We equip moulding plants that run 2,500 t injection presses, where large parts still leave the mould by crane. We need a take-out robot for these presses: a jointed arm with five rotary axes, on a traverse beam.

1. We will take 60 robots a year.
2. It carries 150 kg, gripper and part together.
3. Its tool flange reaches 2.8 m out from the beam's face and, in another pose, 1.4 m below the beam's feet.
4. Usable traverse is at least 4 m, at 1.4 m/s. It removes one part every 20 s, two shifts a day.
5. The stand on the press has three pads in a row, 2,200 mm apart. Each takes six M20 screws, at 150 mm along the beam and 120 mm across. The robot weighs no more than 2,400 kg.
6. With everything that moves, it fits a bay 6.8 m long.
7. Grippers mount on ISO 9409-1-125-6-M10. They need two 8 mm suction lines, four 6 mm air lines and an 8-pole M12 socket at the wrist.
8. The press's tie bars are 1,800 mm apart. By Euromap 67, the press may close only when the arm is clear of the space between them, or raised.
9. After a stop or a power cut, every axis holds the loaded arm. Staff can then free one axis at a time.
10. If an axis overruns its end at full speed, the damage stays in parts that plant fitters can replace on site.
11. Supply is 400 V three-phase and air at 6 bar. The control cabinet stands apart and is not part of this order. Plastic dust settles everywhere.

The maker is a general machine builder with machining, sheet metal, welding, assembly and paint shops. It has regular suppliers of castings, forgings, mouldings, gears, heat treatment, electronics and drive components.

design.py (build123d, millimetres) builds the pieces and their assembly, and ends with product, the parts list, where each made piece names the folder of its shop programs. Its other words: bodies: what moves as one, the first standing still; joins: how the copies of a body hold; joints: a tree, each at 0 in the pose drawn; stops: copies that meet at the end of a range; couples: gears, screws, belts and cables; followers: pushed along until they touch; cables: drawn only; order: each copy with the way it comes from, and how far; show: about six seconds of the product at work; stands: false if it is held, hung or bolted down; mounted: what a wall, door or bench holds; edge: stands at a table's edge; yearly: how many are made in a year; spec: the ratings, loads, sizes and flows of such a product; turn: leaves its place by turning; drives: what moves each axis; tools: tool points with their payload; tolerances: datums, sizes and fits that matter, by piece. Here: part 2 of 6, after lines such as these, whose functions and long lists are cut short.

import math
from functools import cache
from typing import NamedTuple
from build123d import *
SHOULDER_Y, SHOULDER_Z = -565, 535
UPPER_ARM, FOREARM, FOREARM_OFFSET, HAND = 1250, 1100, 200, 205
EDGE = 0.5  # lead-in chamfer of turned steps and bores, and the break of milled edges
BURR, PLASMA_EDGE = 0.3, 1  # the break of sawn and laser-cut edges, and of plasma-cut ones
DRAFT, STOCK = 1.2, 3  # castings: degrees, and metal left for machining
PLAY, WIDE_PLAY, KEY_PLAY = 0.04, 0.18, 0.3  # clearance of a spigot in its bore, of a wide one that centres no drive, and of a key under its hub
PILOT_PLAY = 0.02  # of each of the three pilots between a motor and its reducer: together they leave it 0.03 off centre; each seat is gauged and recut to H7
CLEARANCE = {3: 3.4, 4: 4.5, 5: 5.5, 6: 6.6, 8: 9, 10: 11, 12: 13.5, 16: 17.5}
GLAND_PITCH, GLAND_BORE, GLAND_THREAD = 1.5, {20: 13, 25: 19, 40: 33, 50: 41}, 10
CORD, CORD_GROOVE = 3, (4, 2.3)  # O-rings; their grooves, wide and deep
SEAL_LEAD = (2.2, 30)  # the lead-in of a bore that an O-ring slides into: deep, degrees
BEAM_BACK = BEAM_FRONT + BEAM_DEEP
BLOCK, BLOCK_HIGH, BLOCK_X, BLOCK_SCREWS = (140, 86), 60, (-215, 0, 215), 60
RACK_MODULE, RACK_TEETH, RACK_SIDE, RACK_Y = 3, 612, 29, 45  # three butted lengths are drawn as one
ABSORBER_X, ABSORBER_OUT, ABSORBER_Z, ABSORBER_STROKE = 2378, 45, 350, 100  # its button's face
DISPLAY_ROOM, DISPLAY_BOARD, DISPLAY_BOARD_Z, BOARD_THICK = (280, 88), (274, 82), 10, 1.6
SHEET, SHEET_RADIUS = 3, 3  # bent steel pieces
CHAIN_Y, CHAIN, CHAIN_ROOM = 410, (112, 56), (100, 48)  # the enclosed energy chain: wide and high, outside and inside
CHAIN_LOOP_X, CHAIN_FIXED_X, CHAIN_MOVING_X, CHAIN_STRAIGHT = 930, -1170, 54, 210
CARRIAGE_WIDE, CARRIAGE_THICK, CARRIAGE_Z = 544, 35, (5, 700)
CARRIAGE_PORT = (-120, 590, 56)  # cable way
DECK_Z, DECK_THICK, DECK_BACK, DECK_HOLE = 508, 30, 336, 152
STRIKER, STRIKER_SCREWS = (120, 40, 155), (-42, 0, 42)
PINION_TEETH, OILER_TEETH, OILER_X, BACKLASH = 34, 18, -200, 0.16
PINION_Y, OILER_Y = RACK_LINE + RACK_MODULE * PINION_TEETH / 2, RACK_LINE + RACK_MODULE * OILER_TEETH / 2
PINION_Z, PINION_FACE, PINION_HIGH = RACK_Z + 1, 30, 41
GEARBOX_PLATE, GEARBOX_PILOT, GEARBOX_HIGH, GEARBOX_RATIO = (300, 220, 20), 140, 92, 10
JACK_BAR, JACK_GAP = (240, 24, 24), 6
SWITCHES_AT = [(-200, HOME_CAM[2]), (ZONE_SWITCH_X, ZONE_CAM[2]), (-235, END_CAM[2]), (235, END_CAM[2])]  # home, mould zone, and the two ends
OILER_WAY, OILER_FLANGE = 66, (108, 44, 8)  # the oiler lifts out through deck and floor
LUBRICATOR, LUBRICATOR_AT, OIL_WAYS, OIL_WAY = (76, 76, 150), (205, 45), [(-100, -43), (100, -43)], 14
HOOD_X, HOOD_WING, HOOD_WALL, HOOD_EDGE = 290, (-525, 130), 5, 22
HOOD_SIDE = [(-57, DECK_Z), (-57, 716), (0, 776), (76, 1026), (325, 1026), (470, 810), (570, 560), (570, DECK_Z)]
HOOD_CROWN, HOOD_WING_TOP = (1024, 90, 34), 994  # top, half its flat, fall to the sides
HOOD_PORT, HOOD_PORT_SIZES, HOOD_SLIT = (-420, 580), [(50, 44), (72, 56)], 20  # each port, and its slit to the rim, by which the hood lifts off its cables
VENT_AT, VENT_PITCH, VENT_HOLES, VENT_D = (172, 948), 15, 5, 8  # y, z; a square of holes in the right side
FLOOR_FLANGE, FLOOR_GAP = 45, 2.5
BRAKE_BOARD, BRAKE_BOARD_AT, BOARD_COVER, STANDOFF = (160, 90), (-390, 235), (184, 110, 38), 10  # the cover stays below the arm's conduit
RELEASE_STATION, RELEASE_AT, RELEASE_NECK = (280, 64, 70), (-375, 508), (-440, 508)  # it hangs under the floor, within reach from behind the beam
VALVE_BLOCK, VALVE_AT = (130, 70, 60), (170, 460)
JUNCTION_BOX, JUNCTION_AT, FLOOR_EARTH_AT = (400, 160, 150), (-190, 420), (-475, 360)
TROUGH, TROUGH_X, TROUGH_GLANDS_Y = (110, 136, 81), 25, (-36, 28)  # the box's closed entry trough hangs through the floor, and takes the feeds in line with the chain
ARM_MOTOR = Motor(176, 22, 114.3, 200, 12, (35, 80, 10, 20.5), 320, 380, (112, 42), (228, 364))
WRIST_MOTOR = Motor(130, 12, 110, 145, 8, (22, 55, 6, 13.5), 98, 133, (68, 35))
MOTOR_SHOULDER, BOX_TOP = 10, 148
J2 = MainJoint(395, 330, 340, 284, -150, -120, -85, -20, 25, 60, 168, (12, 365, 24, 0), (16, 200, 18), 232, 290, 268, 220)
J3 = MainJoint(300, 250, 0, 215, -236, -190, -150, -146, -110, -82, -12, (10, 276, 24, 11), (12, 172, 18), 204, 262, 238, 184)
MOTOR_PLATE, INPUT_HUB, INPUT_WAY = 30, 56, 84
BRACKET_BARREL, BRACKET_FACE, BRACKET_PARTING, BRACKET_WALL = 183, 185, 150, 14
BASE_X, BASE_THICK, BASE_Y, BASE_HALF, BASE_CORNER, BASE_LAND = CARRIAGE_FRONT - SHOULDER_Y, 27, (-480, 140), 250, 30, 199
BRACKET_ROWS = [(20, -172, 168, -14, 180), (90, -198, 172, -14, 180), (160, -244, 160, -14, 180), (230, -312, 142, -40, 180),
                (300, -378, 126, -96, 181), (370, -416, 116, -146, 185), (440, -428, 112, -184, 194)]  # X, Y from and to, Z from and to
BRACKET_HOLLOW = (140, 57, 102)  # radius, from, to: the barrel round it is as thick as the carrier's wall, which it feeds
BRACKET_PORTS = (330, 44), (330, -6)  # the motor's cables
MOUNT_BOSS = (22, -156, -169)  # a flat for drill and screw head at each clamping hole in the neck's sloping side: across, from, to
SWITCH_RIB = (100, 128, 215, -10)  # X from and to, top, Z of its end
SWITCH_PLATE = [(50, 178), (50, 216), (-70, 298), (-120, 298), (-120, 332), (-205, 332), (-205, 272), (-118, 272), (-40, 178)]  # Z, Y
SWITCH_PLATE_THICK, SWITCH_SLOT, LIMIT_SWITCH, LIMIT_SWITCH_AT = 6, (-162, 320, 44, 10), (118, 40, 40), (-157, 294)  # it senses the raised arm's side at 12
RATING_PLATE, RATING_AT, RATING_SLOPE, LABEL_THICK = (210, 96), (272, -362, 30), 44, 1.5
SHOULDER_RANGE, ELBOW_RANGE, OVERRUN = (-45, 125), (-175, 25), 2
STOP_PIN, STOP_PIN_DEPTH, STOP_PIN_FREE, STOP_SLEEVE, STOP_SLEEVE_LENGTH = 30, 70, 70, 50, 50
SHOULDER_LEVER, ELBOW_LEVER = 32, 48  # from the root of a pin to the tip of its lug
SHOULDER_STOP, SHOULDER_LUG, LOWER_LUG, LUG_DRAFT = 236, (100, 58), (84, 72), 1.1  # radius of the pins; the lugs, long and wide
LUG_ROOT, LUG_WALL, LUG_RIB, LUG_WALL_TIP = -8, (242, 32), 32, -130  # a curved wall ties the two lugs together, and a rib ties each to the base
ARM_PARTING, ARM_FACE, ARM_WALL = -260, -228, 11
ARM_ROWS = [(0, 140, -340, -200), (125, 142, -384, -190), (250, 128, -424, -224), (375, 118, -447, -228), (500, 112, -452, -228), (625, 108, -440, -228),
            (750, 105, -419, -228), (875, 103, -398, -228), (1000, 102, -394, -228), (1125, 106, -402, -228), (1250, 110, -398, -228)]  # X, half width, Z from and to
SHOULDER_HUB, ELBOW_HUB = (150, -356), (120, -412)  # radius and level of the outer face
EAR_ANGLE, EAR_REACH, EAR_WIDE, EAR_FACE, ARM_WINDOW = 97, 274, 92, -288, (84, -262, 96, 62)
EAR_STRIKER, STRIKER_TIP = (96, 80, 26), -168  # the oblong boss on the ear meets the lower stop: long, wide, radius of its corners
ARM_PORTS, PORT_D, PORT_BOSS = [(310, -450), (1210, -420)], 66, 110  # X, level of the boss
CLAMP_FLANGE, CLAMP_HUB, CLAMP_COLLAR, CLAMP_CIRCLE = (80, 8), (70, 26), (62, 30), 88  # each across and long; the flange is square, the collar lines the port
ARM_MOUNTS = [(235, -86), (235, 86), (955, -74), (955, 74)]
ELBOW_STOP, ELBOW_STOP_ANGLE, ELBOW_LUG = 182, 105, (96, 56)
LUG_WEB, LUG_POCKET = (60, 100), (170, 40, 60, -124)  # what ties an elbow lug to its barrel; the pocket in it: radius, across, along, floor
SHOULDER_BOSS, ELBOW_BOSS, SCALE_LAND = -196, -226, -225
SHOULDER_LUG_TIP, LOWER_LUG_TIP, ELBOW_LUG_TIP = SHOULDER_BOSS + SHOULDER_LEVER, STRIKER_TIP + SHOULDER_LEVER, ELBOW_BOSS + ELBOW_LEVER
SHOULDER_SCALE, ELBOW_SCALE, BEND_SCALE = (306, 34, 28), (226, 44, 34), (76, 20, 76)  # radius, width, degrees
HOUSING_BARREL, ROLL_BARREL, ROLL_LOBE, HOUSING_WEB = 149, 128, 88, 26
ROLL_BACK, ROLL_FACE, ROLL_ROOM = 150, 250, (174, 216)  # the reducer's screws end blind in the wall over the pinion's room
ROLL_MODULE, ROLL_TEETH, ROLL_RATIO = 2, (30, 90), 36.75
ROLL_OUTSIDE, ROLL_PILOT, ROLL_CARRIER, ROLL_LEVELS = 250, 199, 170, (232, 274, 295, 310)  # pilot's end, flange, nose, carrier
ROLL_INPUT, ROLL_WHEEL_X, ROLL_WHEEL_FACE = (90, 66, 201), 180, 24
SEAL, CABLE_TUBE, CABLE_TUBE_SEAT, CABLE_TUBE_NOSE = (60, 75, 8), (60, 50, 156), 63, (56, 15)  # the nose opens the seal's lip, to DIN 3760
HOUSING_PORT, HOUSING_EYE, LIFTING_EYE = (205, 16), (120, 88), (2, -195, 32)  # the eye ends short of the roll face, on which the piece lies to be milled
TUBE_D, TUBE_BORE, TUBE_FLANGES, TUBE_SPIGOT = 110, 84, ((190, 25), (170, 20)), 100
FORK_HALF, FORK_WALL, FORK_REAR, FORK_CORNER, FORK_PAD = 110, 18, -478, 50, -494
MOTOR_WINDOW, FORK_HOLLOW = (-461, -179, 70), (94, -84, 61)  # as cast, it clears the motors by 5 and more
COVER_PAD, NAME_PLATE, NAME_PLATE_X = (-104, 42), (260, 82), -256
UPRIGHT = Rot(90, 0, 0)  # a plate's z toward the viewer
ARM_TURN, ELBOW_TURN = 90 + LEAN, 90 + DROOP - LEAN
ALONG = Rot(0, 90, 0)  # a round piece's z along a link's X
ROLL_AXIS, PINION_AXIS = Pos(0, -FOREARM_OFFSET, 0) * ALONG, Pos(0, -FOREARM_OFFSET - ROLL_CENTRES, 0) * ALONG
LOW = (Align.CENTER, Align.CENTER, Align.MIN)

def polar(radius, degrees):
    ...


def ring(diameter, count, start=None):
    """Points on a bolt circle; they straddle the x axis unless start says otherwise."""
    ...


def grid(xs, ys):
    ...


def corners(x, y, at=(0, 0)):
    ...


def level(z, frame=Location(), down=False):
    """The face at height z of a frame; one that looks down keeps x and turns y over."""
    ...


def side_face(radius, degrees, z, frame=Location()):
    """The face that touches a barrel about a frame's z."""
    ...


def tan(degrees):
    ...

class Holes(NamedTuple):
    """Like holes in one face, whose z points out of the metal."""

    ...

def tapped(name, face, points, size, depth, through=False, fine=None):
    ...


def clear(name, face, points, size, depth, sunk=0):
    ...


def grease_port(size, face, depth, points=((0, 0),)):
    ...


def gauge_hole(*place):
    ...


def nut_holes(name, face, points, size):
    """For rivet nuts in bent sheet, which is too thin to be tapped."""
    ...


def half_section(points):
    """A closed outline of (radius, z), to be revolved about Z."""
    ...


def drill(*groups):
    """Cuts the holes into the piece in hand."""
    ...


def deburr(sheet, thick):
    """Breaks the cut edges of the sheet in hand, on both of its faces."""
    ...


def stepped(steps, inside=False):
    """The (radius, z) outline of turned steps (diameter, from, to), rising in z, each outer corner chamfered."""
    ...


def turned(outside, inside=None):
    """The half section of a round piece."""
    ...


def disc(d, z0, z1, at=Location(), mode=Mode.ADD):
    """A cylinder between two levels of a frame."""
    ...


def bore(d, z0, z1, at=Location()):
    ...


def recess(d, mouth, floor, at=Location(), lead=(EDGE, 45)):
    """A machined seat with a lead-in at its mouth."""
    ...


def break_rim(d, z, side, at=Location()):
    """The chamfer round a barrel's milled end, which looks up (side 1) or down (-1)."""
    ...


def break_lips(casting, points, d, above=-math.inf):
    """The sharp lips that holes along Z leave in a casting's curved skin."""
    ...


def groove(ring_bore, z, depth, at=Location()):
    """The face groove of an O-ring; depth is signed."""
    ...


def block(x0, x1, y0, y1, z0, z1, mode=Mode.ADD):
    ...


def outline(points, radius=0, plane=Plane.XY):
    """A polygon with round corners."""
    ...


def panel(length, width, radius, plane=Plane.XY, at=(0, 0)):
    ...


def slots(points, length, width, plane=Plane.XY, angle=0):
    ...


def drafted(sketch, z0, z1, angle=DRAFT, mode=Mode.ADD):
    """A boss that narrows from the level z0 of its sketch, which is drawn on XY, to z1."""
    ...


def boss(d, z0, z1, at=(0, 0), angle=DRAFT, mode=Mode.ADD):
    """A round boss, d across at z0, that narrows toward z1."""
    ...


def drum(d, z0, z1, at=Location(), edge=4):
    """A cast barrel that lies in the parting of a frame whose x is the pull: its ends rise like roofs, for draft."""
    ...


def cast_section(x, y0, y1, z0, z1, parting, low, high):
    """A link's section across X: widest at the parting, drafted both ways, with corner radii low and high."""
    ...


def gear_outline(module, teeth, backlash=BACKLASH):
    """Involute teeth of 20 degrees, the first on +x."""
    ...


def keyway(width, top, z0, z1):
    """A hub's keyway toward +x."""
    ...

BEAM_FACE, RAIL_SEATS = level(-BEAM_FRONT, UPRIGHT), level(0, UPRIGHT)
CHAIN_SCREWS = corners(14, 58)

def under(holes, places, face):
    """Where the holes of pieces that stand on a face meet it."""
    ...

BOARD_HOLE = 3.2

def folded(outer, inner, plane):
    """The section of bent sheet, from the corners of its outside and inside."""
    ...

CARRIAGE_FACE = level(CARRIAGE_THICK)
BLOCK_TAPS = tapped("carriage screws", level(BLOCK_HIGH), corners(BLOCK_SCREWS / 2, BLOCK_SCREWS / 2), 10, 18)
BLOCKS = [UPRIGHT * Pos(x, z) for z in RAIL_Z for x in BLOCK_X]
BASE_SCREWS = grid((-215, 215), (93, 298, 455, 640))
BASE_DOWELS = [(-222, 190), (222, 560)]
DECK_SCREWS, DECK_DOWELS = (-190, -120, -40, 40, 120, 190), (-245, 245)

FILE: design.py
CARRIAGE_HOLES = [
    clear("block screws", CARRIAGE_FACE, under(BLOCK_TAPS, BLOCKS, RAIL_SEATS), 10, CARRIAGE_THICK, 11)._replace(edge=EDGE),
    clear("deck screws", CARRIAGE_FACE, grid(DECK_SCREWS, [DECK_Z - DECK_THICK / 2]), 12, CARRIAGE_THICK, 13)._replace(edge=EDGE),
    tapped("bracket screws", CARRIAGE_FACE, BASE_SCREWS, 16, CARRIAGE_THICK, True),
    Holes("bracket dowels", CARRIAGE_FACE, BASE_DOWELS, 8, CARRIAGE_THICK, "reamed"),
    Holes("deck dowels", CARRIAGE_FACE, grid(DECK_DOWELS, [DECK_Z - DECK_THICK / 2]), 8, CARRIAGE_THICK, "reamed"),
]


def carriage_outline():
    return panel(CARRIAGE_WIDE, CARRIAGE_Z[1] - CARRIAGE_Z[0], 8, at=(0, sum(CARRIAGE_Z) / 2))


def make_carriage_plate():
    with BuildPart() as plate:
        extrude(carriage_outline(), amount=CARRIAGE_THICK)
        bore(CARRIAGE_PORT[2], 0, CARRIAGE_THICK, Pos(*CARRIAGE_PORT[:2]))
        chamfer(plate.edges().filter_by(Axis.Z, reverse=True), PLASMA_EDGE)
        drill(*CARRIAGE_HOLES)
    return plate.part


DECK, DECK_TOP = Pos(0, 0, DECK_Z - DECK_THICK), level(DECK_THICK)
DECK_EDGE = Plane((0, -BLOCK_HIGH, DECK_THICK / 2), x_dir=(1, 0, 0), z_dir=(0, -1, 0))
GEARBOX_SLOTS = corners(128, 85)
JACK_Y = PINION_Y + GEARBOX_PLATE[1] / 2 + JACK_GAP + JACK_BAR[1] / 2
JACK_BAR_HOLES = clear("screws", level(JACK_BAR[2]), [(-70, 0), (70, 0)], 10, JACK_BAR[2])
JACK_HOLES = tapped("jack screws", Plane((0, JACK_BAR[1] / 2, JACK_BAR[2] / 2), x_dir=(1, 0, 0), z_dir=(0, 1, 0)), [(-100, 0), (100, 0)], 10, JACK_BAR[1], True)
FLOOR_SCREWS = grid((-250, 250), (-20, 110, 240))
STRIKER_Y = BEAM_BACK + ABSORBER_OUT
STRIKER_TAPS = tapped("screws", level(0), grid(STRIKER_SCREWS, [0]), 16, 34)
STRIKER_HOLES = clear("striker screws", DECK_TOP, grid(STRIKER_SCREWS, [STRIKER_Y]), 16, DECK_THICK)
OILER_BORES = clear("screws", level(OILER_FLANGE[2]), [(0, -44), (0, 44)], 6, OILER_FLANGE[2])
LUBRICATOR_BORES = clear("screws", level(OILER_FLANGE[2]), [(0, -48), (0, 48)], 6, OILER_FLANGE[2])
OILING_SCREWS = [(x0 + x, y0 + y) for (x0, y0), holes in (((OILER_X, OILER_Y), OILER_BORES), (LUBRICATOR_AT, LUBRICATOR_BORES)) for x, y in holes.points]
DECK_PORTS = [((0, PINION_Y), DECK_HOLE), ((OILER_X, OILER_Y), OILER_WAY)]
DECK_HOLES = [
    tapped("gearbox plate screws", DECK_TOP, [(x, PINION_Y + y) for x, y in GEARBOX_SLOTS], 12, DECK_THICK, True),
    tapped("jack bar screws", DECK_TOP, [(x, JACK_Y) for x, _ in JACK_BAR_HOLES.points], 10, DECK_THICK, True),
    tapped("oiler and lubricator screws", DECK_TOP, OILING_SCREWS, 6, 14),
    tapped("switches", DECK_TOP, SWITCHES_AT, 18, DECK_THICK, True, 1),
    tapped("floor screws", DECK_TOP, FLOOR_SCREWS, 8, DECK_THICK, True),
    Holes("ways of the oil lines", DECK_TOP, OIL_WAYS, OIL_WAY, DECK_THICK), STRIKER_HOLES,
]
DECK_EDGE_HOLES = [tapped("carriage screws", DECK_EDGE, grid(DECK_SCREWS, [0]), 12, 26), Holes("dowels", DECK_EDGE, grid(DECK_DOWELS, [0]), 8, 20, "reamed", False)]


def deck_outline(stock=0):
    with BuildSketch() as sketch:
        with Locations((0, DECK_BACK)):
            Rectangle(CARRIAGE_WIDE, DECK_BACK + BLOCK_HIGH + stock, align=(Align.CENTER, Align.MAX))
        fillet(sketch.vertices().group_by(Axis.Y)[-1], 8)
    return sketch.sketch


def make_deck():
    with BuildPart() as deck:
        extrude(deck_outline(), amount=DECK_THICK)
        for at, d in DECK_PORTS:
            bore(d, 0, DECK_THICK, Pos(*at))
        chamfer(deck.edges().filter_by(Axis.Z, reverse=True) - deck.faces().sort_by(Axis.Y)[0].edges(), PLASMA_EDGE)
        drill(*DECK_HOLES, *DECK_EDGE_HOLES)
    return deck.part


def make_striker():
    """It hangs from the deck, behind the beam, and meets the absorbers."""
    with BuildPart() as striker:
        Box(*STRIKER, align=(Align.CENTER, Align.CENTER, Align.MAX))
        drill(STRIKER_TAPS)
    return striker.part


GEARBOX_SCREWS = ring(168, 8)
GEARBOX_PLATE_HOLES = clear("gearbox screws", level(0, down=True), GEARBOX_SCREWS, 8, GEARBOX_PLATE[2], 9)
GEARBOX_SLOT = (CLEARANCE[12] + 6, CLEARANCE[12])


def make_gearbox_plate():
    with BuildPart() as plate:
        extrude(panel(*GEARBOX_PLATE[:2], 10), amount=GEARBOX_PLATE[2])
        extrude(slots(GEARBOX_SLOTS, *GEARBOX_SLOT, angle=90), amount=GEARBOX_PLATE[2], mode=Mode.SUBTRACT)
        recess(GEARBOX_PILOT, GEARBOX_PLATE[2], 0)
        drill(GEARBOX_PLATE_HOLES)
    return plate.part


def make_jack_bar():
    with BuildPart() as bar:
        Box(*JACK_BAR, align=LOW)
        drill(JACK_BAR_HOLES, JACK_HOLES)
    return bar.part


PINION_STEPS = [(RACK_MODULE * (PINION_TEETH + 2), 0, PINION_FACE), (88, PINION_FACE, PINION_HIGH), (40 - PLAY, PINION_HIGH, PINION_HIGH + 5)]
PINION_BORE = [(20, 0, PINION_HIGH + 5)]
PINION_HOLES = clear("screws", level(0, down=True), ring(63, 8), 8, PINION_HIGH, 9)


def hob(module, teeth, z0, z1):
    """Cuts the tooth gaps into the blank in hand."""
    gaps = Face.make_rect(2 * module * teeth, 2 * module * teeth) - gear_outline(module, teeth)
    extrude(gaps.moved(Pos(0, 0, z0)), amount=z1 - z0, dir=(0, 0, 1), mode=Mode.SUBTRACT)


def make_traverse_pinion():
    with BuildPart() as pinion:
        revolve(turned(PINION_STEPS, PINION_BORE), Axis.Z)
        hob(RACK_MODULE, PINION_TEETH, 0, PINION_FACE)
        drill(PINION_HOLES)
    return pinion.part


FLOOR_RIGHT, FLOOR_LEFT = HOOD_X - HOOD_WALL, HOOD_WING[0] + HOOD_WALL
FLOOR_FRONT, FLOOR_WING_FRONT, FLOOR_BACK = HOOD_SIDE[0][0] + HOOD_EDGE + FLOOR_GAP, HOOD_WING[1] + HOOD_EDGE + FLOOR_GAP, HOOD_SIDE[-1][0] - 10 - HOOD_EDGE - FLOOR_GAP
FLOOR_STEP = -HOOD_X + HOOD_EDGE + FLOOR_GAP
FLOOR_CUTS = [(GEARBOX_PLATE[0] + 20, 320, 8, (0, PINION_Y + 42)), (TROUGH[0] + 3, TROUGH[1] + 3, 8, (JUNCTION_AT[0] + TROUGH_X, JUNCTION_AT[1]))]
HOOD_SCREW_Z = 28
HOOD_SIDES = [(Plane((x, 0, 0), x_dir=(0, 1, 0), z_dir=(side, 0, 0)), [(y, side * HOOD_SCREW_Z) for y in ys]) for x, side, ys in ((FLOOR_RIGHT, 1, (10, 500)), (FLOOR_LEFT, -1, (190, 500)))]
BRAKE_BOARD_SCREWS = corners(BRAKE_BOARD[0] / 2 - 6, BRAKE_BOARD[1] / 2 - 6)
VALVE_SCREWS, JUNCTION_SCREWS = [(-55, 0), (55, 0)], [(side * (JUNCTION_BOX[0] / 2 + 10), 0) for side in (-1, 1)]
BOARD_COVER_SCREWS = [(side * (BOARD_COVER[0] / 2 + 10), 0) for side in (-1, 1)]
FLOOR_TOP = level(SHEET)
FLOOR_DECK_HOLES = clear("deck screws", FLOOR_TOP, FLOOR_SCREWS, 8, SHEET)
FLOOR_CHAIN_HOLES = clear("chain screws", FLOOR_TOP, [(CHAIN_MOVING_X + x, CHAIN_Y + y) for x, y in CHAIN_SCREWS], 6, SHEET)
FLOOR_OILING_HOLES = clear("oiler and lubricator screws", FLOOR_TOP, OILING_SCREWS, 6, SHEET)
RELEASE_SCREWS = [(-90, 12), (90, 12)]
FLOOR_RELEASE_HOLES = clear("release station screws", FLOOR_TOP, [(RELEASE_AT[0] + x, RELEASE_AT[1] + y) for x, y in RELEASE_SCREWS], 6, SHEET)
FLOOR_HOLES = [FLOOR_DECK_HOLES, FLOOR_CHAIN_HOLES, FLOOR_OILING_HOLES, FLOOR_RELEASE_HOLES]
FLOOR_PORTS = [*[(at, 34) for at in SWITCHES_AT], DECK_PORTS[1], (RELEASE_NECK, 22)]
BOARD_POST_HOLES = tapped("board posts", FLOOR_TOP, [(BRAKE_BOARD_AT[0] + x, BRAKE_BOARD_AT[1] + y) for x, y in BRAKE_BOARD_SCREWS], 3, SHEET, True)
VALVE_NUT_HOLES = nut_holes("valve and box screws", FLOOR_TOP, [(x0 + x, y0 + y) for (x0, y0), points in ((VALVE_AT, VALVE_SCREWS), (JUNCTION_AT, JUNCTION_SCREWS), (BRAKE_BOARD_AT, BOARD_COVER_SCREWS)) for x, y in points], 5)
HOOD_NUT_HOLES = [*[nut_holes("hood screws", face, points, 6) for face, points in HOOD_SIDES], nut_holes("earth screw", FLOOR_TOP, [FLOOR_EARTH_AT], 6)]
FLOOR_FIXINGS = [BOARD_POST_HOLES, VALVE_NUT_HOLES, *HOOD_NUT_HOLES]


def make_hood_floor():
    a, b, t, h = FLOOR_LEFT, FLOOR_RIGHT, SHEET, FLOOR_FLANGE
    with BuildPart() as floor:
        section = folded([(a, h), (a, 0), (b, 0), (b, h)], [(a + t, h), (a + t, t), (b - t, t), (b - t, h)], Plane.XZ.offset(-FLOOR_FRONT))
        extrude(section, amount=FLOOR_BACK - FLOOR_FRONT, dir=(0, 1, 0))
        block(a, FLOOR_STEP, FLOOR_FRONT, FLOOR_WING_FRONT, 0, h, Mode.SUBTRACT)
        for *size, at in FLOOR_CUTS:
            extrude(panel(*size, at=at), amount=t, mode=Mode.SUBTRACT)
        for at, d in FLOOR_PORTS:
            bore(d, 0, t, Pos(*at))
        deburr(floor, t)
        drill(*FLOOR_HOLES, *FLOOR_FIXINGS)
    return floor.part


HOOD_HOLES = [clear("screws", face.offset(HOOD_WALL), points, 6, HOOD_WALL) for face, points in HOOD_SIDES]
VENT_ROW = [(k - VENT_HOLES // 2) * VENT_PITCH for k in range(VENT_HOLES)]
HOOD_VENT = Holes("vent", HOOD_SIDES[0][0].offset(HOOD_WALL), grid([VENT_AT[0] + u for u in VENT_ROW], [VENT_AT[1] - DECK_Z + v for v in VENT_ROW]), VENT_D, HOOD_WALL)
HOOD_PORTS = [(CARRIAGE_PORT[0], HOOD_SIDE[0][0], CARRIAGE_PORT[1] - DECK_Z), (HOOD_PORT[0], HOOD_WING[1], HOOD_PORT[1] - DECK_Z)]
HOOD_TRIM = 12  # the closed bottom of the moulding, which is cut away


def hood_body(inset=0):
    """The hood as moulded, or the room inside it; z = 0 at its rim."""
    side = [(y, z - DECK_Z - HOOD_TRIM * (z == DECK_Z)) for y, z in HOOD_SIDE]
    top, flat, fall = HOOD_CROWN[0] - DECK_Z, *HOOD_CROWN[1:]
    wing_top = HOOD_WING_TOP - DECK_Z
    wing = [(HOOD_WING[1], -HOOD_TRIM), (HOOD_WING[1], side[1][1]), (HOOD_WING[1] + 16, wing_top), (side[4][0] + 8, wing_top), *[(y - 10, z) for y, z in side[5:]]]
    crown = [(-2 * HOOD_X, -100), (2 * HOOD_X, -100), (2 * HOOD_X, top - fall * (2 * HOOD_X - flat) / (HOOD_X - flat)), (flat, top), (-flat, top)]
    crown.append((-crown[2][0], crown[2][1]))
    shrunk = lambda points, plane: plane * Face(Wire.make_polygon(points).offset_2d(-inset, Kind.INTERSECTION) if inset else Wire.make_polygon(points))
    with BuildPart() as main:
        extrude(shrunk(side, Plane.YZ), amount=HOOD_X - inset, both=True)
        extrude(shrunk(crown, Plane.XZ), amount=1000, both=True, mode=Mode.INTERSECT)
        fillet([e for e in main.edges() if e.center().Z > 0], HOOD_EDGE - inset)
    with BuildPart() as side_box:
        extrude(shrunk(wing, Plane.YZ.offset(HOOD_WING[0] + inset)), amount=-HOOD_WING[0] - HOOD_X + 60, dir=(1, 0, 0))
        fillet([e for e in side_box.edges() if e.center().Z > 0 and e.center().X < -HOOD_X], HOOD_EDGE - inset)
    if not inset:
        return main.part + side_box.part
    corner = [(wing[0][0], inset - HOOD_TRIM), wing[1], (wing[2][0] - 1, wing_top - HOOD_EDGE)]  # the even wall blunts the room's edge beside the wing
    with BuildPart() as blunt:
        loft([outline([(1, 1), (-4, 1), (1, -4)], plane=level(z, Pos(inset - HOOD_X, y + inset))) for y, z in corner], ruled=True)
    return main.part + side_box.part + blunt.part


def make_hood():
    with BuildPart() as hood:
        add(hood_body())
        add(hood_body(HOOD_WALL), mode=Mode.SUBTRACT)
        split(bisect_by=Plane.XY, keep=Keep.TOP)
        for at, (d, slit) in zip(HOOD_PORTS, HOOD_PORT_SIZES):
            bore(d, -2 * HOOD_WALL, 1, Pos(*at) * UPRIGHT)
            extrude(slots([(at[0], at[1] + HOOD_WALL / 2)], slit, HOOD_SLIT), amount=at[2], mode=Mode.SUBTRACT)
        drill(*HOOD_HOLES, HOOD_VENT)
    return hood.part


CELL_AT = (9, 33)
CELL_PEGS = [(CELL_AT[0] + side * 8.5, CELL_AT[1]) for side in (-1, 1)]


def make_brake_board():
    with BuildPart() as board:
        Box(*BRAKE_BOARD, BOARD_THICK, align=LOW)
        drill(Holes("screws", level(BOARD_THICK), BRAKE_BOARD_SCREWS, BOARD_HOLE, BOARD_THICK), Holes("pegs of the cell's holder", level(BOARD_THICK), CELL_PEGS, BOARD_HOLE, BOARD_THICK))
    return board.part


# ======================================================================== shoulder and elbow


def plate_seat(joint):
    return joint.motor - MOTOR_PLATE


def plate_seal(joint):
    """The bore of the O-ring under a motor plate."""
    return joint.opening + 6


MOTOR_SEAL = 124


def carrier_holes(joint):
    """Through the wall that the reducer's carrier stands on."""
    size, circle, count = joint.carrier_screws
    return clear("carrier screws", level(joint.floor), ring(circle, count), size, joint.floor - joint.face)


def ledge_holes(joint):
    return tapped("motor plate screws", level(plate_seat(joint)), ring(joint.plate_circle, 8), 10, 21)


def case_holes(joint, x):
    """In the upper arm, for a reducer's case."""
    size, circle, count, _ = joint.case_screws
    return tapped("reducer screws", level(joint.seat, Pos(x, 0, 0)), ring(circle, count), size, 2 * size + 4)


def motor_plate_holes(joint):
    """The motor's holes are blind: they lie between the two O-rings."""
    face = level(MOTOR_PLATE)
    return [clear("plate screws", face, ledge_holes(joint).points, 10, MOTOR_PLATE, MOTOR_PLATE - 11), tapped("motor screws", face, ring(ARM_MOTOR.circle, 4), ARM_MOTOR.screw, 21)]


def make_motor_plate(joint):
    with BuildPart() as plate:
        revolve(turned([(joint.plate - PILOT_PLAY, 0, MOTOR_PLATE)], [(ARM_MOTOR.pilot, 0, MOTOR_PLATE)]), Axis.Z)
        groove(plate_seal(joint), 0, CORD_GROOVE[1])
        groove(MOTOR_SEAL, MOTOR_PLATE, -CORD_GROOVE[1])
        drill(*motor_plate_holes(joint))
    return plate.part


def make_shoulder_motor_plate():
    return make_motor_plate(J2)


def make_elbow_motor_plate():
    return make_motor_plate(J3)


def barrel_room(joint, top, hollow=None):
    """The cored way through a joint's barrel, with stock on its seats."""
    r = lambda d: d / 2 - STOCK
    seat, floor = plate_seat(joint) + STOCK, joint.floor + STOCK
    cavity = [(r(joint.opening), floor), (r(joint.opening) + 6, hollow[1]), (hollow[0], hollow[1]), (hollow[0], hollow[2]), (r(joint.opening), hollow[2])] if hollow else [(r(joint.opening), floor)]
    return half_section([(0, joint.rim - 30), (r(joint.carrier), joint.rim - 30), (r(joint.carrier), joint.face - STOCK), (r(INPUT_WAY), joint.face - STOCK), (r(INPUT_WAY), floor),
                         *cavity, (r(joint.opening), seat), (r(joint.plate), seat), (r(joint.plate), top + 30), (0, top + 30)])


def machine_barrel(joint, top):
    """The seats of the carrier, of its screws and of the motor plate; the input's way is the datum of all three."""
    bore(joint.outside + 2, joint.rim - 30, joint.rim)
    bore(INPUT_WAY, joint.rim, top)
    recess(joint.carrier, joint.rim, joint.face)
    bore(joint.opening, joint.floor, top)
    recess(joint.plate, top, plate_seat(joint))
    drill(carrier_holes(joint), ledge_holes(joint))


def rim_edge(barrel, joint):
    """The outer edge of a barrel's milled rim."""
    return barrel.edges().filter_by_position(Axis.Z, joint.rim - EDGE, joint.rim + EDGE).sort_by(SortBy.LENGTH)[-1]


BASE_BACK = Plane((BASE_X, 0, 0), x_dir=(0, 0, 1), z_dir=(1, 0, 0))
BASE_HOLES = [
    clear("carriage screws", BASE_BACK, [(x, SHOULDER_Z - z) for x, z in BASE_SCREWS], 16, BASE_THICK),
    Holes("dowels", BASE_BACK, [(x, SHOULDER_Z - z) for x, z in BASE_DOWELS], 8, BASE_THICK, "reamed"),
]
BASE_RECESSES = BASE_HOLES[0]._replace(name="recesses for clamping", d=25, depth=8, through=False)
SWITCH_FACE = Plane((SWITCH_RIB[0], 0, 0), x_dir=(0, 0, 1), z_dir=(-1, 0, 0))
SWITCH_RIB_LAND = (166, SWITCH_RIB[3] + 70)  # the machined part of the rib: above this Y, below this Z
SWITCH_RIB_HOLES = tapped("switch plate screws", SWITCH_FACE, [(6, 196), (34, 196)], 6, 14)
BRACKET_PLUG = grease_port(16, side_face(BRACKET_BARREL, 180, 82), BRACKET_BARREL - BRACKET_HOLLOW[0])
BRACKET_GAUGE = gauge_hole(BRACKET_BARREL - 3, ARM_TURN + 90, 0)
BRACKET_GLANDS = [
    tapped("power gland", level(BRACKET_FACE - 2), BRACKET_PORTS[:1], 25, 18, True, GLAND_PITCH),
    tapped("encoder gland", level(BRACKET_FACE - 2), BRACKET_PORTS[1:], 20, 18, True, GLAND_PITCH),
    tapped("switch gland", Plane((280, 127.5, -30), x_dir=(1, 0, 0), z_dir=(0, 1, 0)), [(0, 0)], 20, 22, True, GLAND_PITCH),
]
BRACKET_MOUNT_HOLES = Holes("clamping holes", level(BASE_LAND), grid([400], (-370, 70)), 9, 2 * BASE_LAND)
RATING_FACE = Plane(Pos(*RATING_AT) * Rot(0, 0, -RATING_SLOPE) * Rot(90, 0, 0) * Rot(0, 0, 90) * Rot(0, -1.5, 0))
RATING_TAPS = tapped("rating plate screws", RATING_FACE, corners(RATING_PLATE[0] / 2 - 8, RATING_PLATE[1] / 2 - 8), 3, 8)


def stop_lug(radius, pin, sense, long, wide, shrink):
    """The section of a lug whose flat end the sleeve meets when the pin stands at an angle, coming round in a sense; shrink is what its draft takes at that level."""
    angle = pin + sense * math.degrees(math.asin((STOP_SLEEVE + long - 2 * shrink) / 2 / radius))
    return Rot(0, 0, angle) * panel(wide, long, 12, at=(radius, 0))


def bearing_of(lug):
    x, y, _ = lug.face().center()
    return math.degrees(math.atan2(y, x))


def pin_hole(face, at):
    return Holes("stop pin", face, [at], STOP_PIN, STOP_PIN_DEPTH, "reamed", False)


SLEEVE_START = STOP_PIN_FREE - STOP_SLEEVE_LENGTH

LOWERED = ARM_TURN + SHOULDER_RANGE[1] + OVERRUN + EAR_ANGLE  # where the ear meets the lower pin
LOWER_PIN_SIDE = (EAR_STRIKER[1] + STOP_SLEEVE) / 2 - (STRIKER_TIP - STOP_SLEEVE_LENGTH + SHOULDER_LEVER - SLEEVE_START - ARM_PARTING) * tan(DRAFT)
LOWER_PIN_AT = tuple((Rot(0, 0, LOWERED) * Pos(SHOULDER_STOP, LOWER_PIN_SIDE)).position)[:2]
LOWER_STOP = pin_hole(level(LOWER_LUG_TIP, down=True), (LOWER_PIN_AT[0], -LOWER_PIN_AT[1]))


def shoulder_lugs():
    """The sections of the lug that the arm's pin meets, and of the one that carries the lower pin."""
    shrink = (BRACKET_PARTING - SHOULDER_BOSS - STOP_PIN_FREE) * tan(LUG_DRAFT)
    x, y = LOWER_PIN_AT
    return (stop_lug(SHOULDER_STOP, ARM_TURN + SHOULDER_RANGE[0] - OVERRUN, -1, *SHOULDER_LUG, shrink),
            Pos(x, y) * Rot(0, 0, math.degrees(math.atan2(y, x)) + 90) * panel(*LOWER_LUG, 24))


def rating_land():
    """The flat under the rating plate; it widens up to the parting."""
    end, half = RATING_PLATE[0] / 2 + 6, RATING_PLATE[1] / 2 + 6
    with BuildPart() as land:
        extrude(outline([(-end, -half), (2 * end, -half - 8), (2 * end, half + 8), (-end, half)], 8, RATING_FACE), amount=-26)
        split(bisect_by=level(BRACKET_PARTING), keep=Keep.BOTTOM)
        extrude(land.faces().sort_by(Axis.Z)[-1], amount=8, taper=30)
    return land.part


@cache
def bracket_skin():
    """The shoulder bracket's outside, as cast."""
    p, top, rim = BRACKET_PARTING, BRACKET_FACE + STOCK, J2.rim - STOCK
    with BuildPart() as skin:
        # base plate
        front, back = BASE_X - BASE_THICK - STOCK, BASE_X + STOCK
        low, high = (BASE_HALF + p) * tan(DRAFT), (BASE_HALF + STOCK - p) * tan(DRAFT)
        section = [(front, -BASE_HALF), (back, -BASE_HALF), (back, BASE_HALF + STOCK), (front - low + high, BASE_HALF + STOCK), (front - low, p)]
        extrude(outline(section, plane=Plane.XZ), amount=600, both=True)
        extrude(cast_section(BASE_X - 60, BASE_Y[0] - 6, BASE_Y[1] + 6, -BASE_HALF, BASE_HALF + STOCK, p, BASE_CORNER, BASE_CORNER), amount=80, dir=(1, 0, 0), mode=Mode.INTERSECT)
        # neck and barrel
        loft([cast_section(*row, p, 14, 10) for row in BRACKET_ROWS])
        revolve(half_section([(0, rim), (BRACKET_BARREL - (p - rim) * tan(DRAFT), rim), (BRACKET_BARREL + 0.5, p + 1), (BRACKET_BARREL - 0.5, top - 8), (BRACKET_BARREL - 6, top), (0, top)]), Axis.Z)
        # the two stop lugs with their wall and ribs, the switch rib and the land of the rating plate
        upper, lower = shoulder_lugs()
        rib = panel(SWITCH_RIB[1] - SWITCH_RIB[0] + 14, 100, 8, at=((SWITCH_RIB[0] + SWITCH_RIB[1]) / 2, SWITCH_RIB[2] - 46))
        for section, end in ((upper, SHOULDER_LUG_TIP), (rib, SWITCH_RIB[3])):
            drafted(section, p, end, LUG_DRAFT)
            drafted(section, p, p + 8, 20)
        drafted(lower, LUG_ROOT, LOWER_LUG_TIP, LUG_DRAFT)
        high, low = bearing_of(upper), bearing_of(lower)
        drafted(Rot(0, 0, (high + low) / 2) * scale_outline((*LUG_WALL, high - low)), LUG_ROOT, LUG_WALL_TIP, LUG_DRAFT)
        for x, y in (polar(LUG_WALL[0], high - 9), LOWER_PIN_AT):
            drafted(panel(BASE_X - 80 - x, LUG_RIB, 6, at=((BASE_X - 80 + x) / 2, y)), LUG_ROOT, LUG_WALL_TIP, LUG_DRAFT)
        add(rating_land())
        for at in BRACKET_MOUNT_HOLES.points:
            boss(*MOUNT_BOSS, at, 3)
    return skin.part


@cache
def bracket_room():
    """The hollow of the neck, open toward the carriage."""
    w = BRACKET_WALL
    rows = [(x, y0 + 1.4 * w, y1 - w, z0 + 1.2 * w, z1 - w) for x, y0, y1, z0, z1 in BRACKET_ROWS[1:]]
    with BuildPart() as room:
        loft([cast_section(*row, BRACKET_PARTING, 10, 8) for row in rows])
        extrude(room.faces().sort_by(Axis.X)[-1], amount=60)
        bore(2 * BRACKET_BARREL - 4, -300, 300)
    return room.part


def make_shoulder_bracket():
    with BuildPart() as bracket:
        add(bracket_skin())
        add(bracket_room(), mode=Mode.SUBTRACT)
        revolve(barrel_room(J2, BRACKET_FACE, BRACKET_HOLLOW), Axis.Z, mode=Mode.SUBTRACT)
        bore(2 * BRACKET_BARREL + 10, BRACKET_FACE, BRACKET_FACE + 10)
        machine_barrel(J2, BRACKET_FACE)
        block(BASE_X, BASE_X + 20, -600, 600, -300, 300, Mode.SUBTRACT)
        block(BASE_X - 60, BASE_X, -600, 600, BASE_HALF, 300, Mode.SUBTRACT)
        for side in (-1, 1):
            block(BASE_X - BASE_THICK - 20, BASE_X - BASE_THICK, -600, 600, side * BASE_LAND, side * 300, Mode.SUBTRACT)
        # the milled edges that a hand meets are broken: the rim, the base's outline, its two lands and the steps up to them
        chamfer([rim_edge(bracket, J2), *bracket.faces().filter_by(Axis.X).sort_by(Axis.X)[-1].outer_wire().edges()], EDGE)
        lands = bracket.edges().filter_by_position(Axis.X, BASE_X - BASE_THICK - EDGE, BASE_X - BASE_THICK + EDGE)
        chamfer(lands.filter_by(lambda edge: abs(edge.center().Z) > BASE_LAND + EDGE), EDGE)
        steps = bracket.edges().filter_by(Axis.Y).filter_by_position(Axis.X, BASE_X - BASE_THICK - 20, BASE_X - BASE_THICK - EDGE)
        chamfer(steps.filter_by(lambda edge: abs(abs(edge.center().Z) - BASE_LAND) < EDGE), EDGE)
        extrude(slots([(SWITCH_RIB[0] - 10, SWITCH_RIB_LAND[0] + 50)], 100, 20, level(SWITCH_RIB_LAND[1]), 90), amount=-100, mode=Mode.SUBTRACT)
        drill(*BASE_HOLES, BASE_RECESSES, SWITCH_RIB_HOLES, BRACKET_PLUG, BRACKET_GAUGE, LOWER_STOP, RATING_TAPS, *BRACKET_GLANDS, BRACKET_MOUNT_HOLES)
        break_lips(bracket, BRACKET_MOUNT_HOLES.points, BRACKET_MOUNT_HOLES.d)
    return bracket.part


SWITCH_PLATE_HOLES = clear("rib screws", level(SWITCH_PLATE_THICK), SWITCH_RIB_HOLES.points, 6, SWITCH_PLATE_THICK)
LIMIT_SWITCH_HOLES = clear("screws", level(LIMIT_SWITCH[2]), [(-30, 0), (30, 0)], 5, LIMIT_SWITCH[2], 11)
SWITCH_PLATE_TAPS = tapped("switch screws", level(SWITCH_PLATE_THICK), [(LIMIT_SWITCH_AT[0] + x, LIMIT_SWITCH_AT[1]) for x, _ in LIMIT_SWITCH_HOLES.points], 5, SWITCH_PLATE_THICK, True)


def make_switch_plate():
    with BuildPart() as plate:
        extrude(outline(SWITCH_PLATE, 8), amount=SWITCH_PLATE_THICK, dir=(0, 0, 1))
        extrude(slots([SWITCH_SLOT[:2]], *SWITCH_SLOT[2:]), amount=SWITCH_PLATE_THICK, mode=Mode.SUBTRACT)
        drill(SWITCH_PLATE_HOLES, SWITCH_PLATE_TAPS)
    return plate.part


def make_label(size, screws=()):
    with BuildPart() as label:
        extrude(panel(*size, 6), amount=LABEL_THICK)
        for at in screws:
            bore(CLEARANCE[3], 0, LABEL_THICK, Pos(*at))
    return label.part


def make_rating_plate():
    return make_label(RATING_PLATE, RATING_TAPS.points)


def make_name_plate():
    with BuildPart() as plate:
        add(make_label(NAME_PLATE))
        chamfer(plate.edges().group_by(Axis.Z)[-1], BURR)
    return plate.part


def scale_corners(arc, grow=0):
    radius, wide, span = arc
    half = span / 2 + math.degrees(grow / radius)
    return [polar(radius + side * (wide / 2 + grow), turn * half) for side, turn in ((-1, -1), (-1, 0), (-1, 1), (1, 1), (1, 0), (1, -1))]


def scale_outline(arc, grow=0):
    p = scale_corners(arc, grow)
    with BuildSketch() as sketch:
        with BuildLine():
            ThreePointArc(*p[:3])
            Line(p[2], p[3])
            ThreePointArc(*p[3:])
            Line(p[5], p[0])
        make_face()
        fillet(sketch.vertices(), 3 + grow)
    return sketch.sketch


def scale_screws(arc, turn=0, at=(0, 0)):
    ends = [polar(arc[0], turn + side * (arc[2] / 2 - math.degrees(8 / arc[0]))) for side in (-1, 1)]
    return [(x + at[0], y + at[1]) for x, y in ends]


def scale_ticks(arc):
    """Angle and length of each tick, from the inner edge; every fifth is long."""
    step = 1 if arc[0] > 100 else 2
    count = int((arc[2] / 2 - math.degrees(14 / arc[0])) / step)
    return [(k * step, arc[1] * (0.35 if k % 5 else 0.6)) for k in range(-count, count + 1)]


def make_scale(arc):
    with BuildPart() as dial:
        extrude(scale_outline(arc), amount=LABEL_THICK, dir=(0, 0, 1))
        with BuildSketch(level(LABEL_THICK)):
            for angle, length in scale_ticks(arc):
                with Locations(polar(arc[0] - arc[1] / 2 + 1 + length / 2, angle)):
                    Rectangle(length, 0.3, angle)
        extrude(amount=-0.3, mode=Mode.SUBTRACT)
        drill(clear("screws", level(LABEL_THICK), scale_screws(arc), 4, LABEL_THICK))
    return dial.part


def make_shoulder_scale():
    return make_scale(SHOULDER_SCALE)


def make_elbow_scale():
    return make_scale(ELBOW_SCALE)


def make_bend_scale():
    return make_scale(BEND_SCALE)


# ======================================================================== upper arm

ELBOW_STOP_AT = (UPPER_ARM + polar(ELBOW_STOP, ELBOW_STOP_ANGLE)[0], polar(ELBOW_STOP, ELBOW_STOP_ANGLE)[1])
ARM_STOPS = [pin_hole(level(SHOULDER_BOSS), (SHOULDER_STOP, 0)), pin_hole(level(ELBOW_BOSS), ELBOW_STOP_AT)]
CLAMP_SCREWS = ring(CLAMP_CIRCLE, 4)
ARM_CLAMP_TAPS = [tapped("clamp screws", level(z, Pos(x, 0), down=True), CLAMP_SCREWS, 5, 10) for x, z in ARM_PORTS]
ARM_SCALE_HOLES = tapped("scale screws", level(SCALE_LAND), scale_screws(SHOULDER_SCALE) + scale_screws(ELBOW_SCALE, 180, (UPPER_ARM, 0)), 4, 8)
ARM_GAUGES = [gauge_hole(J2.outside / 2 + 0.5, 90, J2.seat - 18)._replace(edge=EDGE), gauge_hole(J3.outside / 2 + 1.5, 0, J3.seat - 50, Pos(UPPER_ARM, 0))._replace(edge=2 * EDGE)]
STOP_BOSS, STOP_SEAT, STOP_PAD = 76, 60, (130, 116, 40)  # the pad ties the shoulder pin's boss to the hub
ARM_MOUNT_HOLES = Holes("clamping holes", level(ARM_FACE + 25), ARM_MOUNTS, 9, 235)


def hub(joint, outer):
    """The half section of an end of the upper arm."""
    r, top = joint.outside / 2, joint.seat + STOCK
    widest = r + (top - ARM_PARTING) * tan(DRAFT)
    with BuildSketch(Plane.XZ) as section:
        Polygon((0, outer[1]), outer, (widest - 1, ARM_PARTING - 26), (widest, ARM_PARTING - 1), (r, top), (0, top), align=None)
        fillet(section.vertices().group_by(Axis.Y)[0].sort_by(Axis.X)[-1], 20)
        fillet(section.vertices().sort_by_distance((widest, ARM_PARTING - 26))[0], 30)
    return section.sketch


def hub_room(joint, outer):
    r, wide = joint.pilot / 2 - STOCK, joint.outside / 2 - ARM_WALL - 1
    ring_end = joint.seat - 42
    return half_section([(0, outer[1] + ARM_WALL), (outer[0] - 8, outer[1] + ARM_WALL), (wide, ARM_PARTING - 22), (wide, ring_end - 22), (r, ring_end), (r, joint.seat + 30), (0, joint.seat + 30)])


@cache
def arm_skin():
    """The upper arm's outside, as cast."""
    with BuildPart() as skin:
        loft([cast_section(x, -half, half, z0, z1, ARM_PARTING, 36, 14) for x, half, z0, z1 in ARM_ROWS])
        for x, joint, outer in ((0, J2, SHOULDER_HUB), (UPPER_ARM, J3, ELBOW_HUB)):
            add(Solid.revolve(hub(joint, outer).face(), 360, Axis.Z).moved(Pos(x, 0, 0)))
        # the ear with its striker, the bosses of the stops and conduits, and the lands of the scales
        ear = Rot(0, 0, EAR_ANGLE)
        for z in (EAR_FACE, ARM_PARTING + 6):
            drafted(ear * slots([(EAR_REACH - 70, 0)], 140, EAR_WIDE), ARM_PARTING, z, 3)
        drafted(ear * panel(*EAR_STRIKER, at=(EAR_REACH - 6 - EAR_STRIKER[0] / 2, 0)), ARM_PARTING, STRIKER_TIP)
        drafted(panel(*STOP_PAD, at=(SHOULDER_STOP + (STOP_BOSS - STOP_PAD[0]) / 2, 0)), ARM_FACE - 8, SHOULDER_BOSS + STOCK, 5)
        for z in (ELBOW_BOSS - STOP_PIN_DEPTH - 18, ELBOW_BOSS + STOCK):
            drafted(slots([(ELBOW_STOP_AT[0] + 4, ELBOW_STOP_AT[1] - 15)], STOP_BOSS + 26, STOP_BOSS - 4, angle=ELBOW_STOP_ANGLE), ARM_PARTING, z, 3)
        for x, z in ARM_PORTS:
            boss(PORT_BOSS + 10, z + 36, z, (x, 0), 8)
        for x, turn, arc in ((0, 0, SHOULDER_SCALE), (UPPER_ARM, 180, ELBOW_SCALE)):
            extrude(Pos(x, 0, SCALE_LAND) * Rot(0, 0, turn) * scale_outline(arc, 4), amount=10, dir=(0, 0, -1))
    return skin.part


def arm_window():
    """The hand hole in the front of the shoulder end."""
    x, z, length, wide = ARM_WINDOW
    return slots([(x, z)], length, wide, Plane.XZ.offset(-90))


@cache
def arm_room():
    w = ARM_WALL
    with BuildPart() as room:
        loft([cast_section(x, w - half, half - w, z0 + w + 1, min(z1, ARM_FACE) - w, ARM_PARTING, 26, 8) for x, half, z0, z1 in ARM_ROWS])
        for x, joint, outer in ((0, J2, SHOULDER_HUB), (UPPER_ARM, J3, ELBOW_HUB)):
            add(Solid.revolve(hub_room(joint, outer).face(), 360, Axis.Z).moved(Pos(x, 0, 0)))
        for x, z in ARM_PORTS:
            disc(PORT_D, z - 30, z + 50, Pos(x, 0))
        extrude(arm_window(), amount=-130)
        boss(STOP_BOSS, ARM_FACE, SHOULDER_BOSS - STOP_PIN_DEPTH - 18, (SHOULDER_STOP, 0), 5, Mode.SUBTRACT)
    return room.part


def make_upper_arm():
    with BuildPart() as arm:
        add(arm_skin())
        add(arm_room(), mode=Mode.SUBTRACT)
        for x, joint in ((0, J2), (UPPER_ARM, J3)):
            bore(joint.outside + 10, joint.seat, joint.seat + 10, Pos(x, 0))
            recess(joint.pilot, joint.seat, joint.back - 4, Pos(x, 0))
            break_rim(joint.outside, joint.seat, 1, Pos(x, 0))
            drill(case_holes(joint, x))
        for stop in ARM_STOPS:
            bore(STOP_SEAT, 0, 10, stop.mouths()[0])
        drill(*ARM_STOPS, *ARM_CLAMP_TAPS, ARM_SCALE_HOLES, *ARM_GAUGES, ARM_MOUNT_HOLES)
        break_lips(arm, ARM_MOUNTS[:2], ARM_MOUNT_HOLES.d, ARM_PARTING)  # where this pair comes out in the arm's rounded edge, it is only scraped
        break_lips(arm, ARM_MOUNTS[2:], ARM_MOUNT_HOLES.d)
    return arm.part


STOP_PIN_STEPS = [(STOP_PIN + 0.03, 0, STOP_PIN_DEPTH + STOP_PIN_FREE)]


def make_stop_pin():
    """Toughened to a yield of 750 MPa, so that it bends before it breaks; it is renewed with its sleeve after a crash."""
    with BuildPart() as pin:
        revolve(turned(STOP_PIN_STEPS), Axis.Z)
    return pin.part


# ======================================================================== elbow housing and roll axis

ROLL_CASE_TAPS = tapped("reducer screws", level(ROLL_FACE, ROLL_AXIS), ring(226, 12), 10, 23)
ROLL_MOTOR_TAPS = tapped("motor screws", level(ROLL_BACK, PINION_AXIS, down=True), ring(WRIST_MOTOR.circle, 4), WRIST_MOTOR.screw, 15)
ROLL_MOTOR_SEAL, ROLL_MOTOR_LAND = 116, 170
ELBOW_CLAMP_TAPS = tapped("clamp screws", level(0, Pos(*HOUSING_PORT)), CLAMP_SCREWS, 5, 10)
HOUSING_PLUG = grease_port(16, side_face(HOUSING_BARREL + 1, 135, -66), HOUSING_BARREL + 1 - J3.opening / 2)
ROLL_PLUG_AT, ROLL_PLUG_BOSS = (sum(ROLL_ROOM) / 2 - 3, -FOREARM_OFFSET), ROLL_BARREL + 2
ROLL_PLUG = grease_port(16, level(ROLL_PLUG_BOSS), 35, [ROLL_PLUG_AT])
HOUSING_GAUGES = [gauge_hole(HOUSING_BARREL - 0.5, -ELBOW_TURN, J3.rim + 18), gauge_hole(ROLL_BARREL, 0, ROLL_FACE - 12, ROLL_AXIS)]
HOUSING_FIXTURE_HOLES = Holes("fixture holes", level(ROLL_FACE, ROLL_AXIS), [polar(113, a) for a in (-30, -150, 120)], CLEARANCE[8], ROLL_FACE - ROLL_BACK + 2)


def elbow_lugs():
    """The sections of the lugs at both ends of the elbow's range; the pin goes round the other way."""
    shrink = -(ELBOW_BOSS + STOP_PIN_FREE) * tan(DRAFT)
    return [stop_lug(ELBOW_STOP, ELBOW_STOP_ANGLE - ELBOW_TURN - end + sense * OVERRUN, sense, *ELBOW_LUG, shrink) for end, sense in zip(ELBOW_RANGE, (1, -1))]


def toward(lug):
    return Rot(0, 0, bearing_of(lug))


def lug_room(lug, top=0):
    """The cored pocket between a lug's two webs."""
    radius, across, along, floor = LUG_POCKET
    with BuildPart() as room:
        for z in (floor, top):
            if z:
                drafted(toward(lug) * panel(across, along, 10, at=(radius, 0)), 0, z)
    return room.part


@cache
def housing_skin():
    """The elbow housing's outside, as cast; the parting is z = 0."""
    with BuildPart() as skin:
        boss(2 * HOUSING_BARREL + 4, 0, J3.rim - STOCK)
        drum(2 * ROLL_BARREL, ROLL_BACK - 1, ROLL_FACE + 2, ROLL_AXIS)
        drum(2 * ROLL_LOBE, ROLL_BACK - 2.5, ROLL_ROOM[1] + 12, PINION_AXIS)
        boss(70, ROLL_BARREL - 8, ROLL_PLUG_BOSS, ROLL_PLUG_AT, 10)
        # the web between the two barrels, its ribs, the stop lugs and the eye for the harness
        drafted(outline([(118, 84), (-30, -120), (-30, -228), (64, -228), (104, -160), (226, -160), (226, -84)], 20), 0, -HOUSING_WEB, 3)
        drafted(panel(*HOUSING_EYE, 14, at=(HOUSING_PORT[0] - (HOUSING_EYE[0] - HOUSING_EYE[1]) / 2, HOUSING_PORT[1])), 0, -HOUSING_WEB, 3)
        drafted(outline([(104, 78), (125, -32), (162, -32), (200, -104), (222, -92), (126, 72)], 6), 0, -112, 1.5)
        for lug in elbow_lugs():
            drafted(lug, 0, ELBOW_LUG_TIP)
            drafted(toward(lug) * panel(*LUG_WEB, 10, at=(ELBOW_STOP - 26, 0)), 0, J3.rim + 6)
        drafted(outline([(76, -120), (98, -167), (170, -166), (170, -140)], 6), 0, -104, 1.5)
    return skin.part


@cache
def housing_room():
    """The gear room of the roll axis."""
    with BuildPart() as room:
        disc(ROLL_PILOT - 2 * STOCK, ROLL_ROOM[0], ROLL_FACE + 30, ROLL_AXIS)
        disc(WRIST_MOTOR.pilot - 2 * STOCK, ROLL_BACK - 30, ROLL_ROOM[1], PINION_AXIS)
        disc(CABLE_TUBE[0] + 5, ROLL_BACK - 30, ROLL_ROOM[1], ROLL_AXIS)
    return room.part


def make_elbow_housing():
    with BuildPart() as housing:
        add(housing_skin())
        revolve(barrel_room(J3, 0), Axis.Z, mode=Mode.SUBTRACT)
        add([housing_room(), *[lug_room(lug) for lug in elbow_lugs()]], mode=Mode.SUBTRACT)
        for *at, d in ((*HOUSING_PORT, PORT_D), LIFTING_EYE):
            for mouth in (0, -HOUSING_WEB):
                recess(d, mouth, -HOUSING_WEB / 2, Pos(*at))
        machine_barrel(J3, 0)
        break_rim(2 * rim_edge(housing, J3).radius, J3.rim, -1)
        chamfer(housing.edges().group_by(Axis.Z)[0], EDGE)  # the tips of the lugs, where sprue and riser are cut off
        bore(2 * ROLL_BARREL + 10, ROLL_FACE, ROLL_FACE + 10, ROLL_AXIS)
        recess(ROLL_PILOT, ROLL_FACE, ROLL_LEVELS[0] - 2, ROLL_AXIS, SEAL_LEAD)
        recess(SEAL[1], ROLL_ROOM[0], ROLL_ROOM[0] - SEAL[2], ROLL_AXIS)
        bore(ROLL_MOTOR_LAND, ROLL_BACK - 10, ROLL_BACK, PINION_AXIS)
        recess(WRIST_MOTOR.pilot, ROLL_BACK, ROLL_BACK + 8, PINION_AXIS)
        groove(ROLL_MOTOR_SEAL, ROLL_BACK, CORD_GROOVE[1], PINION_AXIS)
        drill(ROLL_CASE_TAPS, ROLL_MOTOR_TAPS, ELBOW_CLAMP_TAPS, HOUSING_PLUG, ROLL_PLUG, *HOUSING_GAUGES, HOUSING_FIXTURE_HOLES)
    return housing.part


HUB_END = WRIST_MOTOR.shaft[1] + 1  # pinion and pulleys, from the motor's flange
ROLL_PINION_STEPS = [(40, MOTOR_SHOULDER, 28), (ROLL_MODULE * (ROLL_TEETH[0] + 2), 28, HUB_END)]
ROLL_PINION_BORE = [(WRIST_MOTOR.shaft[0], MOTOR_SHOULDER, HUB_END)]
ROLL_WHEEL_STEPS = [(ROLL_MODULE * (ROLL_TEETH[1] + 2), 0, ROLL_WHEEL_FACE)]
ROLL_WHEEL_BORE = [(ROLL_INPUT[1], 0, ROLL_INPUT[2] - ROLL_WHEEL_X), (ROLL_INPUT[0], ROLL_INPUT[2] - ROLL_WHEEL_X, ROLL_WHEEL_FACE)]
ROLL_WHEEL_HOLES = clear("screws", level(0, down=True), ring(79, 8), 5, ROLL_WHEEL_FACE, 6)


def make_roll_pinion():
    with BuildPart() as pinion:
        revolve(turned(ROLL_PINION_STEPS, ROLL_PINION_BORE), Axis.Z)
        hob(ROLL_MODULE, ROLL_TEETH[0], *ROLL_PINION_STEPS[1][1:])
        keyway(*WRIST_MOTOR.shaft[2:], 0, HUB_END)
    return pinion.part


def make_roll_wheel():
    with BuildPart() as wheel:
        revolve(turned(ROLL_WHEEL_STEPS, ROLL_WHEEL_BORE), Axis.Z)
        hob(ROLL_MODULE, ROLL_TEETH[1], 0, ROLL_WHEEL_FACE)
        drill(ROLL_WHEEL_HOLES)
    return wheel.part


CABLE_TUBE_STEPS = [(CABLE_TUBE[0], CABLE_TUBE[2], ROLL_LEVELS[2] - 10), (CABLE_TUBE_SEAT + 0.09, ROLL_LEVELS[2] - 10, ROLL_LEVELS[3]), (70, ROLL_LEVELS[3], ROLL_LEVELS[3] + 4)]
CABLE_TUBE_BORE = [(CABLE_TUBE[1], CABLE_TUBE[2], ROLL_LEVELS[3] + 4)]


def nosed(points, nose=CABLE_TUBE_NOSE):
    """A turned outline whose first corner is a cone that opens a seal's lip."""
    (d, angle), (_, z), (r, _) = nose, *points[:2]
    return [(d / 2, z), (r, z + (r - d / 2) / tan(angle)), *points[2:]]


def make_cable_tube():
    with BuildPart() as tube:
        revolve(half_section(nosed(stepped(CABLE_TUBE_STEPS)) + stepped(CABLE_TUBE_BORE, True)[::-1]), Axis.Z)
    return tube.part


TUBE_ROOT, TUBE_END, TUBE_PILOT = ROLL_LEVELS[3], FOREARM + FORK_PAD, 5
TUBE_BACKS = (TUBE_ROOT + TUBE_FLANGES[0][1], TUBE_END - TUBE_FLANGES[1][1])
TUBE_NECK = TUBE_D + 8  # where the turned backs of the flanges end
TUBE_HOLES = [clear("reducer screws", level(TUBE_BACKS[0]), ring(146, 8), 12, TUBE_FLANGES[0][1]), clear("fork screws", level(TUBE_BACKS[1], down=True), ring(144, 8), 12, TUBE_FLANGES[1][1])]
TUBE_DOWEL = Holes("fork dowel", level(TUBE_END), [(72, 0)], 8, TUBE_FLANGES[1][1], "reamed")  # it clocks the fork, one way only
TUBE_GAUGE = gauge_hole(TUBE_FLANGES[0][0] / 2, 0, TUBE_ROOT + 12)

TUBE_ROOT_STEPS = [(TUBE_FLANGES[0][0], TUBE_ROOT - TUBE_PILOT, TUBE_BACKS[0])]
TUBE_END_STEPS = [(TUBE_FLANGES[1][0], TUBE_BACKS[1], TUBE_END), (TUBE_SPIGOT - WIDE_PLAY, TUBE_END, TUBE_END + TUBE_PILOT)]
TUBE_WAIST = [(TUBE_NECK / 2, TUBE_BACKS[0] + 8), (TUBE_D / 2, TUBE_BACKS[0] + 30), (TUBE_D / 2, TUBE_BACKS[1] - 30), (TUBE_NECK / 2, TUBE_BACKS[1] - 8)]
TUBE_INSIDE = [(ROLL_CARRIER, TUBE_ROOT - TUBE_PILOT, TUBE_ROOT), (TUBE_BORE, TUBE_ROOT, TUBE_END + TUBE_PILOT)]


def make_forearm_tube():
    """A piece of its own, so that the lathe can swing it."""
    neck = [(TUBE_NECK / 2, TUBE_BACKS[0]), *TUBE_WAIST, (TUBE_NECK / 2, TUBE_BACKS[1])]
    with BuildPart() as tube:
        revolve(half_section(stepped(TUBE_ROOT_STEPS) + neck + stepped(TUBE_END_STEPS) + stepped(TUBE_INSIDE, True)[::-1]), Axis.Z)
        drill(*TUBE_HOLES, TUBE_DOWEL, TUBE_GAUGE)
    return tube.part


# ======================================================================== fork and its covers

FORK_ROOT = Pos(FORK_PAD, 0, 0) * ALONG
FORK_TAPS = tapped("tube screws", level(0, FORK_ROOT, down=True), TUBE_HOLES[1].points, 12, MOTOR_WINDOW[0] - FORK_PAD + 4, True)
FORK_DOWEL = TUBE_DOWEL._replace(name="tube dowel", face=FORK_TAPS.face, through=False)
BEND_GAUGE_ANGLE = -60
